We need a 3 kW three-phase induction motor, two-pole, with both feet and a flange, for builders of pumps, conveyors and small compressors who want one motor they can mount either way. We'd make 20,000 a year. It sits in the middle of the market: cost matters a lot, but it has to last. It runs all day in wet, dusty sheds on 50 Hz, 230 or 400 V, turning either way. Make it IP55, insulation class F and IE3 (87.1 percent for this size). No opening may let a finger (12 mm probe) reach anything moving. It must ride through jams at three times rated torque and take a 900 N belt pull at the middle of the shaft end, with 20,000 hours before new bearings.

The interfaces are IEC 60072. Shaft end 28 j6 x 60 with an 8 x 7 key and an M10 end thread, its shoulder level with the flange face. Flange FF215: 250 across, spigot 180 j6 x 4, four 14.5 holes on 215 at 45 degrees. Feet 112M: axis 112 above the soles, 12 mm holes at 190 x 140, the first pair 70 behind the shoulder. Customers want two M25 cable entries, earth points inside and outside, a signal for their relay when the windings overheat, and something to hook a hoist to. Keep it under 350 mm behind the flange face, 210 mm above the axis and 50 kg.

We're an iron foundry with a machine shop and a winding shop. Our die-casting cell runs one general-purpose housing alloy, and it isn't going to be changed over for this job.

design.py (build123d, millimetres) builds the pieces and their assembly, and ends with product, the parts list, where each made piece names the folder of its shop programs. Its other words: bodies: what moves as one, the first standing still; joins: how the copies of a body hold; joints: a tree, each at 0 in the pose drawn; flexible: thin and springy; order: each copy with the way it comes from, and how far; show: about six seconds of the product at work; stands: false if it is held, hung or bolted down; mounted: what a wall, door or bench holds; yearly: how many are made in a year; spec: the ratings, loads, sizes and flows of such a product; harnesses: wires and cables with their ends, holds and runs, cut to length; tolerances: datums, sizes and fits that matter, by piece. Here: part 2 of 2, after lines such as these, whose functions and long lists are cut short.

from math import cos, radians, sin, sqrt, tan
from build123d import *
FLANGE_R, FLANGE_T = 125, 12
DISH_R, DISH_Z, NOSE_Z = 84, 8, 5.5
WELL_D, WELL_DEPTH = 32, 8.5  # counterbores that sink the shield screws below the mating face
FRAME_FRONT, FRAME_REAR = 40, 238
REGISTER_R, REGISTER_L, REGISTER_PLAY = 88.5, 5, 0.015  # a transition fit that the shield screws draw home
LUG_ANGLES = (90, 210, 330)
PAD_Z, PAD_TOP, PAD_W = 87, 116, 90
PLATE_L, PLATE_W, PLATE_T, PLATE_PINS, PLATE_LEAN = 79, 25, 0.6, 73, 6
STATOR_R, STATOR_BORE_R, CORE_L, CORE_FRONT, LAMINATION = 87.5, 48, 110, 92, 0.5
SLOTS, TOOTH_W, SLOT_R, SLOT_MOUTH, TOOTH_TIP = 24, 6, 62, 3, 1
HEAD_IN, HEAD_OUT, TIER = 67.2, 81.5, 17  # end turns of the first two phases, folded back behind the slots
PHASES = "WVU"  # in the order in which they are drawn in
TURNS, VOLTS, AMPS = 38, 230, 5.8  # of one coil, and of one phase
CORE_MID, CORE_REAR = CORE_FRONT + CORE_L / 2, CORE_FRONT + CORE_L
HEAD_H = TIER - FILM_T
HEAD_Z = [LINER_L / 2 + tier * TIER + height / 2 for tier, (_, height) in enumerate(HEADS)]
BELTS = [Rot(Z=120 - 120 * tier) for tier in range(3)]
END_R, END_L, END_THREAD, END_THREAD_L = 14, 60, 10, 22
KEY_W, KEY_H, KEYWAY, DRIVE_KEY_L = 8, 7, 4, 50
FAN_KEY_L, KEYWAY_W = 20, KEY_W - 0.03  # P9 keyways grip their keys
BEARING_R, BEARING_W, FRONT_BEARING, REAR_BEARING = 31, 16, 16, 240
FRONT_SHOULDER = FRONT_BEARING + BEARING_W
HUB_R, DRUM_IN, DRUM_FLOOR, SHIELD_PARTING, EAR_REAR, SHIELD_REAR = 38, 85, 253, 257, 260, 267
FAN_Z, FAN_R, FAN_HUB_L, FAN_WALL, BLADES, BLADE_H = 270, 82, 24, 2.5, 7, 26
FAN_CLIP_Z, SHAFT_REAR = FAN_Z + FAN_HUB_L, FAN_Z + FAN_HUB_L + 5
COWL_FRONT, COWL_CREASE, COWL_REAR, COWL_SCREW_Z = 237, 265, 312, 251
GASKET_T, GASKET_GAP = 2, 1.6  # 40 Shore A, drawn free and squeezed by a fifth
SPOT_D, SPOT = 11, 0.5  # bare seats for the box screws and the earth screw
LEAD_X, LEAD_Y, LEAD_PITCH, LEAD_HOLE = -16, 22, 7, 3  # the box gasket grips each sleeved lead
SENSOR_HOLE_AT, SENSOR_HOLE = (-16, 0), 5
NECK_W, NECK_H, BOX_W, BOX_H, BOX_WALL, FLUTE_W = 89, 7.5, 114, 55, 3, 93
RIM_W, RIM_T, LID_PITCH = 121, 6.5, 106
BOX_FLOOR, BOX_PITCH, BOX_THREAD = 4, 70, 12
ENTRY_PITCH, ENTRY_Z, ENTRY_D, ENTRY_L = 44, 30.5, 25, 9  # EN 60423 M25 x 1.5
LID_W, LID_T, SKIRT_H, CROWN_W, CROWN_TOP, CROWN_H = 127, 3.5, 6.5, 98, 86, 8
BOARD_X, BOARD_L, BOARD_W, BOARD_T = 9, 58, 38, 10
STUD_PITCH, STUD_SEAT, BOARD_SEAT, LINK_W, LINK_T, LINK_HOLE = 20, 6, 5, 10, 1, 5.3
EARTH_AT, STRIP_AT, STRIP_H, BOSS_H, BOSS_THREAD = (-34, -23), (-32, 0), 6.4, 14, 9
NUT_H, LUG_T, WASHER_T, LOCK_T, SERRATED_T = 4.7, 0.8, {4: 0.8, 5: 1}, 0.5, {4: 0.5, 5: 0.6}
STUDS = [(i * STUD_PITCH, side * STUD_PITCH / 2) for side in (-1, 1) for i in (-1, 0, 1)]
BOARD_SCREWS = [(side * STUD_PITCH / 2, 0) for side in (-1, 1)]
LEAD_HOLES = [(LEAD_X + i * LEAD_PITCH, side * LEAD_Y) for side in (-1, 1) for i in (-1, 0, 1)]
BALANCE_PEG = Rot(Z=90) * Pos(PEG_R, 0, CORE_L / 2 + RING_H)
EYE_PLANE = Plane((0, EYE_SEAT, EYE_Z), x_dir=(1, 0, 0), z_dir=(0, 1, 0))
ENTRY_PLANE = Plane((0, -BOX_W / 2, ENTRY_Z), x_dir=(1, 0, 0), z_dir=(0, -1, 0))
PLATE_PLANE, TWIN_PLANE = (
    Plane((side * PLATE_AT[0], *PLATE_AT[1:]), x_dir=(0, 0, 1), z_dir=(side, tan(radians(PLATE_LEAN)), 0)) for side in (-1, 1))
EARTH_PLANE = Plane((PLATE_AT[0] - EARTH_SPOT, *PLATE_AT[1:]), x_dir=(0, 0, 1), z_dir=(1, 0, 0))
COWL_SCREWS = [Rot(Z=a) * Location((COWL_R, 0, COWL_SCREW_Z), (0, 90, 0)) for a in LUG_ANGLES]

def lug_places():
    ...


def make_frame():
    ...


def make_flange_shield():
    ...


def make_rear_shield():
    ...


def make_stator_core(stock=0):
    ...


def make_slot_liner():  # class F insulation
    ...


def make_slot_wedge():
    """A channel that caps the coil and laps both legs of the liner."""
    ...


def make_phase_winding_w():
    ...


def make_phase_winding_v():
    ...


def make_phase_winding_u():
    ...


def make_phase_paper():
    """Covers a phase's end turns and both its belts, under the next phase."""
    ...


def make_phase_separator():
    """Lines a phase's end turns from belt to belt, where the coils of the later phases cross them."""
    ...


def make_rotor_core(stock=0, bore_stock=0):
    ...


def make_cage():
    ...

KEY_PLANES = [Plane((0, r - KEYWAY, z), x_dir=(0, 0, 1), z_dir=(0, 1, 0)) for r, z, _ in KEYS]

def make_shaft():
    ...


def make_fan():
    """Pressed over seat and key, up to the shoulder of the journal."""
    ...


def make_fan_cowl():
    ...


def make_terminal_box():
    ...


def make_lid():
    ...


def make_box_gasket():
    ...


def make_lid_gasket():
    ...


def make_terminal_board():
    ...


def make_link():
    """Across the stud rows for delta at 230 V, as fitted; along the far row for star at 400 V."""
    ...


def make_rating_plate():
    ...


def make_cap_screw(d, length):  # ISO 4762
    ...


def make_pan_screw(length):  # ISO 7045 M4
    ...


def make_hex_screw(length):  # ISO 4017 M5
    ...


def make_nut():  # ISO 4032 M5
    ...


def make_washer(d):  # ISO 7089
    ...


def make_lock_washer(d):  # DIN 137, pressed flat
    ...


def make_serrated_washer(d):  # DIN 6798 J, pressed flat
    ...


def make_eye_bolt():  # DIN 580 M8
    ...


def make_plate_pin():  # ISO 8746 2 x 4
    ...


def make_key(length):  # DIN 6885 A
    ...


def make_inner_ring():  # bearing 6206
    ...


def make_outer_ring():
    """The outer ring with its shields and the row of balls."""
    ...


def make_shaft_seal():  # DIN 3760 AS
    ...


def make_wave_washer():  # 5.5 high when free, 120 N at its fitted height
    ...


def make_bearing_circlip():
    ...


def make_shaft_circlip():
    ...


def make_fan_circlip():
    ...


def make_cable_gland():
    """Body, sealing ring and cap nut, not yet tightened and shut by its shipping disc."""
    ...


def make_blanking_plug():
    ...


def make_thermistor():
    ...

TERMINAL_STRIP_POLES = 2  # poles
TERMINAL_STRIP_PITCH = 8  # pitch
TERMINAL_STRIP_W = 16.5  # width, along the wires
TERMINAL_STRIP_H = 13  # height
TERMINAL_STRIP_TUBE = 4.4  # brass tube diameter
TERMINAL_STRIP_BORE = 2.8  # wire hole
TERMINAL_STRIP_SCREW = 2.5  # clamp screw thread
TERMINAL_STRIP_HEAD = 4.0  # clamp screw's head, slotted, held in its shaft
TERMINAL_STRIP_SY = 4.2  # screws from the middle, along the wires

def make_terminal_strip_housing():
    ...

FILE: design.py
def make_terminal_strip_tubes():
    with BuildPart() as tubes:
        with GridLocations(TERMINAL_STRIP_PITCH, 1, TERMINAL_STRIP_POLES, 1):
            with Locations(Location((0, 0, 1.2 + TERMINAL_STRIP_TUBE / 2), (90, 0, 0))):
                Cylinder(TERMINAL_STRIP_TUBE / 2, TERMINAL_STRIP_W - 4)
                Cylinder(TERMINAL_STRIP_BORE / 2, TERMINAL_STRIP_W, mode=Mode.SUBTRACT)
            with Locations((0, -TERMINAL_STRIP_SY, 1.2 + TERMINAL_STRIP_TUBE / 2), (0, TERMINAL_STRIP_SY, 1.2 + TERMINAL_STRIP_TUBE / 2)):
                Cylinder(TERMINAL_STRIP_SCREW / 2 + 0.03, TERMINAL_STRIP_H, align=(Align.CENTER, Align.CENTER, Align.MIN), mode=Mode.SUBTRACT)
    return tubes.part


def make_terminal_strip_screws():
    tip = 1.2 + TERMINAL_STRIP_TUBE / 2 + TERMINAL_STRIP_BORE / 2
    with BuildPart() as screws:
        with GridLocations(TERMINAL_STRIP_PITCH, 1, TERMINAL_STRIP_POLES, 1):
            with Locations((0, -TERMINAL_STRIP_SY, tip), (0, TERMINAL_STRIP_SY, tip)):
                Cylinder(TERMINAL_STRIP_SCREW / 2, TERMINAL_STRIP_H - 1.5 - tip, align=(Align.CENTER, Align.CENTER, Align.MIN))
            with Locations((0, -TERMINAL_STRIP_SY, TERMINAL_STRIP_H - 1.5), (0, TERMINAL_STRIP_SY, TERMINAL_STRIP_H - 1.5)):
                Cylinder(TERMINAL_STRIP_HEAD / 2, 0.7 * TERMINAL_STRIP_SCREW, align=(Align.CENTER, Align.CENTER, Align.MAX))
                Box(TERMINAL_STRIP_HEAD + 1, 0.8, 1.8, mode=Mode.SUBTRACT)
    return screws.part


# Places in the product: the shaft lies along x, and the flange's rim touches the floor
AXIS = Location(Plane((0, 0, FLANGE_R), x_dir=(0, 1, 0), z_dir=(1, 0, 0)))
CORE = AXIS * Pos(Z=CORE_MID)
BOX = Pos(PAD_Z, 0, FLANGE_R + PAD_TOP + GASKET_GAP)
LID = BOX * Pos(Z=BOX_H + GASKET_GAP)
BOARD = BOX * Pos(BOARD_X, 0, BOSS_H)
LUG_Z = BOARD_T + NUT_H
LINK_Z = LUG_Z + LUG_T + NUT_H
HEAD_X = [CORE_MID - z for z in HEAD_Z]  # front end turns

if __name__ == "__main__":
    liner, wedge, separator, paper, sensor = make_slot_liner(), make_slot_wedge(), make_phase_separator(), make_phase_paper(), make_thermistor()
    inner, outer, seal, link, nut = make_inner_ring(), make_outer_ring(), make_shaft_seal(), make_link(), make_nut()
    washer4, washer5, stud, short_screw = make_washer(4), make_washer(5), make_hex_screw(25), make_hex_screw(8)
    lock4, lock5 = make_lock_washer(4), make_lock_washer(5)
    slots, lugs = list(PolarLocations(0, SLOTS, 180 / SLOTS)), list(lug_places())
    heads = [CORE * BELTS[tier] * Rot(X=end) * Pos(Z=HEAD_Z[tier]) for tier in (0, 1) for end in (180, 0)]
    box_holes, lid_holes = (list(GridLocations(pitch, pitch, 2, 2)) for pitch in (BOX_PITCH, LID_PITCH))
    plate, earth, entry = AXIS * PLATE_PLANE.location, AXIS * EARTH_PLANE.location, BOX * ENTRY_PLANE.location
    assembly = Compound(children=[
        AXIS * make_frame(),  # Frame-1
        CORE * make_stator_core(),  # Stator core-1
        *[CORE * place * liner for place in slots],  # Slot liner
        CORE * BELTS[0] * make_phase_winding_w(),  # Phase winding W-1
        CORE * BELTS[1] * make_phase_winding_v(),  # Phase winding V-1
        CORE * BELTS[2] * make_phase_winding_u(),  # Phase winding U-1
        *[CORE * place * wedge for place in slots],  # Slot wedge
        *[place * Rot(Z=side) * separator for place in heads for side in (-90, 90)],  # Phase separator
        *[place * Pos(Z=HEAD_H / 2) * paper for place in heads],  # Phase paper
        *[Pos(x, 0, FLANGE_R + HEAD_OUT) * sensor for x in HEAD_X],  # Thermistor
        AXIS * make_shaft(),  # Shaft-1
        CORE * make_rotor_core(),  # Rotor core-1
        CORE * make_cage(),  # Cage-1
        *[CORE * Rot(Y=end) * BALANCE_PEG * washer5 for end in (180, 0)],  # Balance washer
        *[AXIS * Pos(Z=z) * inner for z in (FRONT_BEARING, REAR_BEARING)],  # Bearing inner ring
        *[AXIS * Pos(Z=z) * outer for z in (FRONT_BEARING, REAR_BEARING)],  # Bearing outer ring
        AXIS * Pos(Z=FRONT_SHOULDER) * make_bearing_circlip(),  # Bearing circlip-1
        AXIS * Location((0, 0, FRONT_BEARING), (0, 180, 0)) * make_shaft_circlip(),  # Shaft circlip-1
        AXIS * Pos(Z=REAR_BEARING + BEARING_W) * make_wave_washer(),  # Wave washer-1
        AXIS * make_flange_shield(),  # Flange shield-1
        AXIS * make_rear_shield(),  # Rear shield-1
        *[AXIS * place * Location((0, 0, WELL_DEPTH), (180, 0, 0)) * make_cap_screw(8, 45) for place in lugs],  # Flange screw
        *[AXIS * place * Pos(Z=EAR_REAR) * make_cap_screw(8, 35) for place in lugs],  # Rear screw
        AXIS * Pos(Z=NOSE_Z) * seal,  # Shaft seal-1
        AXIS * Location((0, 0, SHIELD_REAR), (180, 0, 0)) * seal,  # Shaft seal-2
        AXIS * KEY_PLANES[0].location * make_key(DRIVE_KEY_L),  # Drive key-1
        AXIS * KEY_PLANES[1].location * make_key(FAN_KEY_L),  # Fan key-1
        AXIS * Pos(Z=FAN_Z) * make_fan(),  # Fan-1
        AXIS * Pos(Z=FAN_CLIP_Z) * make_fan_circlip(),  # Fan circlip-1
        AXIS * make_fan_cowl(),  # Fan cowl-1
        *[AXIS * place * washer5 for place in COWL_SCREWS],  # Cowl washer
        *[AXIS * place * Pos(Z=WASHER_T[5]) * lock5 for place in COWL_SCREWS],  # Cowl lock washer
        *[AXIS * place * Pos(Z=WASHER_T[5] + LOCK_T) * short_screw for place in COWL_SCREWS],  # Cowl screw
        BOX * Pos(Z=-GASKET_GAP / 2) * make_box_gasket(),  # Box gasket-1
        BOX * make_terminal_box(),  # Terminal box-1
        *[BOX * place * Pos(Z=BOX_FLOOR - SPOT) * make_serrated_washer(5) for place in box_holes],  # Box lock washer
        *[BOX * place * Pos(Z=BOX_FLOOR - SPOT + SERRATED_T[5]) * make_cap_screw(5, 16) for place in box_holes],  # Box screw
        BOARD * make_terminal_board(),  # Terminal board-1
        *[BOARD * Pos(*at, BOARD_SEAT) * washer4 for at in BOARD_SCREWS],  # Board washer
        *[BOARD * Pos(*at, BOARD_SEAT + WASHER_T[4]) * make_cap_screw(4, 12) for at in BOARD_SCREWS],  # Board screw
        *[BOARD * Location((*at, STUD_SEAT), (180, 0, 0)) * stud for at in STUDS],  # Terminal stud
        *[BOARD * Pos(*at, BOARD_T) * nut for at in STUDS],  # Stud nut
        *[BOARD * Pos(*at, LUG_Z + LUG_T) * nut for at in STUDS],  # Lead nut
        *[BOARD * Location((x, 0, LINK_Z), (0, 0, 90)) * link for x, _ in STUDS[:3]],  # Link
        *[BOARD * Pos(*at, LINK_Z + LINK_T) * washer5 for at in STUDS],  # Terminal washer
        *[BOARD * Pos(*at, LINK_Z + LINK_T + WASHER_T[5]) * lock5 for at in STUDS],  # Terminal lock washer
        *[BOARD * Pos(*at, LINK_Z + LINK_T + WASHER_T[5] + LOCK_T) * nut for at in STUDS],  # Terminal nut
        BOX * Pos(*EARTH_AT, BOSS_H) * washer4,  # Box earth washer-1
        BOX * Pos(*EARTH_AT, BOSS_H + WASHER_T[4]) * lock4,  # Box earth lock washer-1
        BOX * Pos(*EARTH_AT, BOSS_H + WASHER_T[4] + LOCK_T) * make_pan_screw(8),  # Box earth screw-1
        BOX * Pos(*STRIP_AT, BOSS_H) * make_terminal_strip_housing(),  # Terminal strip housing-1
        BOX * Pos(*STRIP_AT, BOSS_H) * make_terminal_strip_tubes(),  # Terminal strip tubes-1
        BOX * Pos(*STRIP_AT, BOSS_H) * make_terminal_strip_screws(),  # Terminal strip screws-1
        BOX * Pos(*STRIP_AT, BOSS_H + STRIP_H) * make_cap_screw(2.5, 12),  # Sensor terminal screw-1
        entry * Pos(X=ENTRY_PITCH / 2) * make_cable_gland(),  # Cable gland-1
        entry * Pos(X=-ENTRY_PITCH / 2) * make_blanking_plug(),  # Blanking plug-1
        LID * Pos(Z=-GASKET_GAP / 2) * make_lid_gasket(),  # Lid gasket-1
        LID * make_lid(),  # Lid-1
        *[LID * place * Pos(Z=LID_T) * make_serrated_washer(4) for place in lid_holes],  # Lid washer
        *[LID * place * Pos(Z=LID_T + SERRATED_T[4]) * make_pan_screw(12) for place in lid_holes],  # Lid screw
        plate * make_rating_plate(),  # Rating plate-1
        *[plate * Pos(side * PLATE_PINS / 2, 0, PLATE_T) * make_plate_pin() for side in (-1, 1)],  # Plate pin
        earth * washer5,  # Frame earth washer-1
        earth * Pos(Z=WASHER_T[5]) * lock5,  # Frame earth lock washer-1
        earth * Pos(Z=WASHER_T[5] + LOCK_T) * short_screw,  # Frame earth screw-1
        AXIS * EYE_PLANE.location * make_eye_bolt(),  # Eye bolt-1
    ])


def copies(name, count):
    return [f"{name}-{i + 1}" for i in range(count)]


def put(names, way, travel):
    return {"put": [names] if isinstance(names, str) else names, "from": list(way), "travel": travel}


def made(name, material, finish, **more):
    return {name: {"folder": name.lower().replace(" ", "_"), "material": material, "finish": finish, **more}}


def wire(name, start, end, run, kind, amps, after, **more):
    return {"name": name, "after": after, "ends": {"a": start, "b": end}, "runs": [run], "wires": [[name, "a.1", "b.1", kind, amps]], **more}


def sleeved(*way):
    """A run in class F glass sleeving."""
    return {"via": ["a", *way, "b"], "cover": "sleeve"}


def lead(name, stud, below, above):
    """A winding lead, up through its hole in the box gasket, with a loop that lets its ring lug go over the stud."""
    phase, side = "UVW".index(name[0]), 1 if stud > 2 else -1
    lug, hole = (BOARD * Pos(*STUDS[stud], LUG_Z)).position, (BOX * Pos(*LEAD_HOLES[stud // 3 * 3 + phase], -GASKET_GAP / 2)).position
    coil = Vector(HEAD_X[PHASES.index(name[0])] + 1, side * (LEAD_Y - 3), FLANGE_R + sqrt(HEAD_OUT**2 - (LEAD_Y - 3) ** 2))
    return wire(name, {"on": f"Phase winding {name[0]}-1", "by": "lead", "at": coil, "out": (hole - coil).normalized()},
                {"on": f"Terminal stud-{stud + 1}", "by": "ring M5", "at": lug, "out": [0, side, 0], "row": UP},
                sleeved(below, "gasket", above, [lug.X - 4, side * 42, lug.Z - 4]), "1 mm2 silicone " + ("brown", "black", "grey")[phase], AMPS,
                "Board screw-1", holds={"gasket": {"by": "Box gasket-1", "at": hole, "along": UP}})


def sensor_wires():
    """The three thermistors in series between the poles of their terminal."""
    def bead(i, side):
        return {"on": f"Thermistor-{i + 1}", "by": "lead", "at": [HEAD_X[i], 0.8 * side, FLANGE_R + HEAD_OUT], "out": [0, side, 1]}

    def pole(x):
        return {"on": "Terminal strip tubes-1", "by": "ferrule", "at": (BOX * Pos(*STRIP_AT, BOSS_H) * Pos(x, 8.25, 3.4)).position, "out": [0, 1, 0]}

    link, tail = ("AWG26 PTFE white", 0.002, "Thermistor-1"), ("0.5 mm2 PTFE white", 0.002, "Sensor terminal screw-1")
    hole = (BOX * Pos(*SENSOR_HOLE_AT)).position
    return [wire("PTC1", bead(0, -1), pole(4), sleeved(95, hole + (1.2, 0, 0), hole + (-5, 16, 9)), *tail),
            wire("PTC2", bead(0, 1), bead(1, 1), ["a", 28, "b"], *link),
            wire("PTC3", bead(1, -1), bead(2, -1), ["a", 24, "b"], *link),
            wire("PTC4", bead(2, 1), pole(-4), sleeved(115, hole + (-14, 12, -28), hole + (-1.2, 0, 0), hole + (-14, 18, 8)), *tail)]


def draw_in(tier):
    """A phase is wound on formers, and one stroke of the inserter takes it and its wedges into the slots."""
    wedges = [name for i, name in enumerate(copies("Slot wedge", SLOTS), 6) if i // 4 % 3 == tier]
    return [put(wedges, REAR, 170), {"put": [f"Phase winding {PHASES[tier]}-1"], "in_place": "wound"}]


def insulate(tier):
    """Separators and phase papers go over both ends of a phase before the next is drawn in."""
    return [put(names, way, 30) for head, way in ((2 * tier + 1, FRONT), (2 * tier + 2, REAR))
            for names in ([f"Phase separator-{2 * head - 1}", f"Phase separator-{2 * head}"], f"Phase paper-{head}")]


def strip_threads(male, top):
    places = [place.position for place in GridLocations(TERMINAL_STRIP_PITCH, 2 * TERMINAL_STRIP_SY, 2, 2)]
    return [{"male": male, "d": TERMINAL_STRIP_SCREW, "pitch": 0.45, "from": [at.X, at.Y, 4.8], "to": [at.X, at.Y, top]} for at in places]


STRIP = "terminal strip, 2 poles, 2.5 mm2, 450 V, 24 A"
BEARING = {"bought": "deep groove ball bearing 6206-2Z/C3, greased for life, 30 x 62 x 16, 20.3 kN", "material": "bearing steel 100Cr6", "finish": "ground steel"}
SERRATED = {"material": "spring steel", "finish": "zinc steel", "grams": 0.2}  # their teeth cut through paint and earth box and lid
BLUE = "#0a5cb8 paint"
UP, DOWN, FRONT, REAR, NEAR = (0, 0, 1), (0, 0, -1), (-1, 0, 0), (1, 0, 0), (0, -1, 0)
PLATE_WAY, EARTH_WAY = ((0, plane.z_dir.X, plane.z_dir.Y) for plane in (PLATE_PLANE, EARTH_PLANE))
ENTRY_THREAD = [{"male": True, "d": ENTRY_D, "pitch": 1.5, "from": [0, 0, 0], "to": [0, 0, -ENTRY_L]}]
REGISTERS = {"Flange shield": FRAME_FRONT + REGISTER_L / 2, "Rear shield": FRAME_REAR - REGISTER_L / 2}

product = {
    "name": "Three-phase foot and flange motor, 3 kW, 2-pole, frame 112M",
    "yearly": 20000,
    "pieces": {
        **made("Frame", "cast iron", BLUE),
        **made("Flange shield", "cast iron", "#c6c8ca paint"),
        **made("Rear shield", "cast iron", BLUE),
        **made("Stator core", "electrical steel M400-50A", "steel"),
        **made("Slot liner", "aramid paper", "#e6dcc0 plastic"),
        **made("Phase winding U", "copper winding", "copper"),
        **made("Phase winding V", "copper winding", "copper"),
        **made("Phase winding W", "copper winding", "copper"),
        **made("Slot wedge", "pultruded GRP", "#e6dcc0 plastic"),
        **made("Phase separator", "aramid paper", "#e6dcc0 plastic"),
        **made("Phase paper", "aramid paper", "#e6dcc0 plastic"),
        **made("Shaft", "steel C45", "bright steel"),
        **made("Rotor core", "electrical steel M400-50A", "steel"),
        **made("Cage", "aluminium Al99.7", "aluminium", set=True),  # cast by an outside rotor foundry
        **made("Fan", "PP-GF30", "black plastic"),
        **made("Fan cowl", "steel DC01", BLUE),
        **made("Terminal box", "aluminium A380", BLUE),
        **made("Lid", "aluminium A380", BLUE),
        **made("Box gasket", "rubber NBR", "black rubber"),
        **made("Lid gasket", "rubber NBR", "black rubber"),
        **made("Terminal board", "BMC", "#d8d2c4 plastic"),
        **made("Link", "brass C260", "brass"),
        **made("Rating plate", "aluminium 1050-H14", "aluminium"),
        "Bearing inner ring": {**BEARING, "grams": 60},
        "Bearing outer ring": {**BEARING, "grams": 140},
        "Bearing circlip": {"bought": "bore circlip DIN 472 62 x 2, groove 65 x 2.15", "material": "spring steel", "finish": "blackened spring steel", "grams": 12, "flexible": True},
        "Shaft circlip": {"bought": "shaft circlip DIN 471 30 x 1.5, groove 28.6 x 1.6", "material": "spring steel", "finish": "blackened spring steel", "grams": 3.2, "flexible": True},
        "Fan circlip": {"bought": "shaft circlip DIN 471 25 x 1.2, groove 23.9 x 1.3", "material": "spring steel", "finish": "blackened spring steel", "grams": 1.8, "flexible": True},
        "Wave washer": {"bought": "wave spring washer for bearing 6206, 61.6 x 52.3 x 0.7, 120 N", "material": "spring steel", "finish": "bright steel", "grams": 4.6},
        "Shaft seal": {"bought": "rotary shaft seal 30 x 42 x 7, type AS, nbr", "material": "rubber", "finish": "black rubber", "grams": 11},
        "Drive key": {"bought": "parallel key DIN6885 A 8 x 7 x 50, steel C45", "material": "steel C45", "finish": "bright steel", "grams": 21},
        "Fan key": {"bought": "parallel key DIN6885 A 8 x 7 x 20, steel C45", "material": "steel C45", "finish": "bright steel", "grams": 8},
        "Thermistor": {"bought": "PTC thermistor 150 C, DIN 44081, with leads", "material": "epoxy", "finish": "black plastic"},
        "Terminal strip housing": {"bought": STRIP, "material": "pa6", "finish": "white plastic", "grams": 1.8},
        "Terminal strip tubes": {"bought": STRIP, "material": "brass", "finish": "brass", "grams": 1.9, "threads": strip_threads(False, 5.42)},
        "Terminal strip screws": {"bought": STRIP, "material": "zinc steel", "finish": "zinc steel", "grams": 0.8, "threads": strip_threads(True, 9.75)},
        "Cable gland": {"bought": "cable gland M25 x 1.5 with sealing ring and shipping disc, nylon, IP68", "material": "pa6", "finish": "black plastic", "grams": 20, "threads": ENTRY_THREAD},
        "Blanking plug": {"bought": "blanking plug M25 x 1.5 with sealing ring, nylon, IP68", "material": "pa6", "finish": "black plastic", "grams": 5, "threads": ENTRY_THREAD},
        "Plate pin": {"bought": "grooved pin 2 x 4, round head, steel, ISO 8746", "material": "mild steel", "finish": "zinc steel", "grams": 0.15},
        "Eye bolt": {"bought": "eye bolt DIN580 M8, 140 kg, steel C15E, zinc-plated", "material": "forged steel C15E", "finish": "zinc steel", "grams": 47,
                     "threads": [{"male": True, "d": 8, "pitch": 1.25, "from": [0, 0, -13], "to": [0, 0, 0]}]},
        "Flange screw": {"bought": "ISO4762 M8x45", "finish": BLUE},
        "Rear screw": {"bought": "ISO4762 M8x35"},
        "Box screw": {"bought": "ISO4762 M5x16", "finish": "zinc steel"},
        "Board screw": {"bought": "ISO4762 M4x12"},
        "Balance washer": {"bought": "ISO7089 M5", "finish": "zinc steel"},
        "Board washer": {"bought": "ISO7089 M4", "finish": "zinc steel"},
        "Sensor terminal screw": {"bought": "ISO4762 M2.5x12"},
        "Cowl screw": {"bought": "ISO4017 M5x8", "finish": "zinc steel"},
        "Cowl washer": {"bought": "ISO7089 M5", "finish": "zinc steel"},
        "Lid screw": {"bought": "ISO7045 M4x12", "finish": "zinc steel"},
        "Lid washer": {"bought": "serrated lock washer DIN 6798 J M4, 4.3 x 8 x 0.5", **SERRATED},
        "Box lock washer": {"bought": "serrated lock washer DIN 6798 J M5, 5.3 x 10 x 0.6", **SERRATED},
        "Terminal stud": {"bought": "ISO4017 M5x25", "material": "brass", "finish": "brass"},
        "Stud nut": {"bought": "ISO4032 M5", "material": "brass", "finish": "brass"},
        "Lead nut": {"bought": "ISO4032 M5", "material": "brass", "finish": "brass"},
        "Terminal nut": {"bought": "ISO4032 M5", "material": "brass", "finish": "brass"},
        "Terminal washer": {"bought": "ISO7089 M5", "material": "brass", "finish": "brass"},
        "Box earth screw": {"bought": "ISO7045 M4x8", "finish": "zinc steel"},
        "Box earth washer": {"bought": "ISO7089 M4", "finish": "zinc steel"},
        "Frame earth screw": {"bought": "ISO4017 M5x8", "finish": "zinc steel"},
        "Frame earth washer": {"bought": "ISO7089 M5", "finish": "zinc steel"},
        "Box earth lock washer": {"bought": "DIN137 M4", "finish": "zinc steel"},
        **{f"{name} lock washer": {"bought": "DIN137 M5", "finish": "zinc steel"} for name in ("Cowl", "Terminal", "Frame earth")},
    },
    "bodies": {"frame": ["Frame-1"],
               "rotor": ["Shaft-1", "Rotor core-1", "Cage-1", *copies("Bearing inner ring", 2), "Drive key-1", "Fan key-1", "Fan-1", "Fan circlip-1",
                         "Shaft circlip-1", *copies("Balance washer", 2)]},
    "joins": [
        ["Stator core-1", "Frame-1", "press"],
        *[[name, "Stator core-1", "glue"] for name in copies("Slot liner", SLOTS) + copies("Slot wedge", SLOTS)],
        *[[f"Phase winding {phase}-1", f"Slot liner-{liner}", "glue"] for phase, liner in zip(PHASES, (9, 1, 17))],
        *[[name, f"Phase winding {PHASES[i // 4]}-1", "glue"] for i, name in enumerate(copies("Phase separator", 8))],
        *[[name, "Phase winding V-1", "glue"] for name in copies("Phase paper", 4)],
        *[[name, f"Phase winding {phase}-1", "glue"] for name, phase in zip(copies("Thermistor", 3), PHASES)],
        ["Cage-1", "Rotor core-1", "overmould"],  # die cast through the core's slots
        *[["Cage-1", name, "stake"] for name in copies("Balance washer", 2)],
        ["Rotor core-1", "Shaft-1", "press"],  # shrunk on at 300 C
        *[[name, "Shaft-1", "press"] for name in (*copies("Bearing inner ring", 2), "Drive key-1", "Fan key-1", "Fan-1")],
        ["Shaft seal-1", "Flange shield-1", "press"],
        ["Shaft seal-2", "Rear shield-1", "press"],
        *[[name, "Frame-1", "press"] for name in copies("Plate pin", 2)],
    ],
    "tolerances": {  # the stator's seat alone takes the torque, and the registers keep the air gap even
        "Frame": {"features": [{"at": [0, -STATOR_R, CORE_MID], "size": "JS7"},
                               *[{"at": [0, -REGISTER_R, z], "size": "JS8"} for z in REGISTERS.values()]]},
        **{shield: {"features": [{"at": [0, REGISTER_PLAY - REGISTER_R, z], "size": "js7"}]} for shield, z in REGISTERS.items()},
    },
    "joints": [{"name": "run", "type": "hinge", "on": "frame", "moves": "rotor", "at": [FRONT_SHOULDER, 0, FLANGE_R], "axis": REAR}],
    "order": [
        {"group": "stator", "steps": [
            {"put": ["Stator core-1"]},
            put(copies("Slot liner", SLOTS), REAR, 130),
            *draw_in(0), *insulate(0), *draw_in(1), *insulate(1), *draw_in(2),
            put(copies("Thermistor", 3), UP, 20)]},  # buried in the end turns before these are laced and varnished
        {"group": "flange", "steps": [
            {"put": ["Flange shield-1"]},
            put(["Bearing inner ring-1", "Bearing outer ring-1"], REAR, 40),
            put("Bearing circlip-1", REAR, 20)]},
        {"group": "rotor", "steps": [
            {"put": ["Rotor core-1"]},
            put("Cage-1", REAR, 160),
            put("Shaft-1", REAR, 300),  # up to its collar; the core is then ground true to the journals, and the rotor balanced
            put("Balance washer-1", FRONT, 30),
            put("Balance washer-2", REAR, 30),
            put(["Bearing inner ring-2", "Bearing outer ring-2"], REAR, 70),
            put("@flange", FRONT, 120),
            put("Shaft circlip-1", FRONT, 90)]},  # through the empty seal seat
        {"group": "rear", "steps": [
            {"put": ["Rear shield-1"]},
            put("Wave washer-1", FRONT, 40)]},  # stuck in its pocket with grease
        {"group": "board", "steps": [
            {"put": ["Terminal board-1"]},
            put(copies("Terminal stud", 6), DOWN, 30),
            put(copies("Stud nut", 6), UP, 20)]},
        {"put": ["Frame-1"]},
        put("@stator", REAR, 210),
        put("@rotor", FRONT, 280),
        put(copies("Flange screw", 3), FRONT, 60),
        put("@rear", REAR, 80),
        put(copies("Rear screw", 3), REAR, 50),  # 20 N m, with thread locker
        put("Shaft seal-1", FRONT, 80),  # both seals go on greased, over a sleeve that covers keyway and shoulder
        put("Shaft seal-2", REAR, 50),
        put("Fan key-1", UP, 20),
        put("Fan-1", REAR, 40),
        put("Fan circlip-1", REAR, 20),
        put("Fan cowl-1", REAR, 90),
        *[put(f"Cowl {part}-{i + 1}", (0, cos(radians(a)), sin(radians(a))), 20)
          for i, a in enumerate(LUG_ANGLES) for part in ("washer", "lock washer", "screw")],
        put("Eye bolt-1", UP, 30),
        put("Box gasket-1", UP, 20),
        put("Terminal box-1", UP, 30),
        put(copies("Box lock washer", 4), UP, 80),
        put(copies("Box screw", 4), UP, 80),
        put("@board", UP, 60),
        put(copies("Board washer", 2), UP, 60),
        put(copies("Board screw", 2), UP, 60),  # with thread locker
        put([f"Terminal strip {part}-1" for part in ("housing", "tubes", "screws")], UP, 60),
        put("Sensor terminal screw-1", UP, 60),  # with thread locker
        put(copies("Lead nut", 6), UP, 40),
        put(copies("Link", 3), UP, 40),
        put(copies("Terminal washer", 6), UP, 40),
        put(copies("Terminal lock washer", 6), UP, 40),
        put(copies("Terminal nut", 6), UP, 40),
        put("Box earth washer-1", UP, 60),
        put("Box earth lock washer-1", UP, 60),
        put("Box earth screw-1", UP, 60),
        put(["Cable gland-1", "Blanking plug-1"], NEAR, 30),
        put("Lid gasket-1", UP, 20),
        put("Lid-1", UP, 30),
        put(copies("Lid washer", 4), UP, 20),
        put(copies("Lid screw", 4), UP, 30),
        put("Rating plate-1", PLATE_WAY, 60),
        put(copies("Plate pin", 2), PLATE_WAY, 60),
        put("Frame earth washer-1", EARTH_WAY, 60),
        put("Frame earth lock washer-1", EARTH_WAY, 60),
        put("Frame earth screw-1", EARTH_WAY, 60),
        put("Drive key-1", UP, 20),
    ],
    "harnesses": [  # the leads are brazed to the coils before varnishing, and only connected at these steps
        lead("U1", 0, 42, 68), lead("V1", 1, 40, 72), lead("W1", 2, 39, 80),
        lead("W2", 3, 39, 66), lead("U2", 4, 42, 78), lead("V2", 5, 40, 86),
        *sensor_wires(),
    ],
    "show": [{"move": {"run": 180}, "seconds": 1.5}, {"move": {"run": 1800}, "seconds": 4.5, "steady": True}],
    "stands": False,  # the flange reaches below the feet, so it is bolted to a raised base
    "mounted": ["Frame-1"],
    "spec": {
        "volts": VOLTS, "watts": 3000, "ip": 55, "grams": 43000,  # in delta, watts at the shaft; fuses and overload relay belong to the installation
        "size": [END_L + COWL_REAR, 2 * FLANGE_R, LID.position.Z + LID_T + CROWN_H],
        "mates": [["Flange shield-1", "IEC 112 B5 motor", AXIS.position, FRONT], ["Frame-1", "IEC 112M feet"], ["Shaft-1", "keyed shaft 28", AXIS.position, FRONT]],
        "loads": [{"joint": "run", "newton_metres": 37}, {"on": "Shaft-1", "newtons": 900, "way": DOWN, "at": [-END_L / 2, 0, FLANGE_R]}],
    },
}
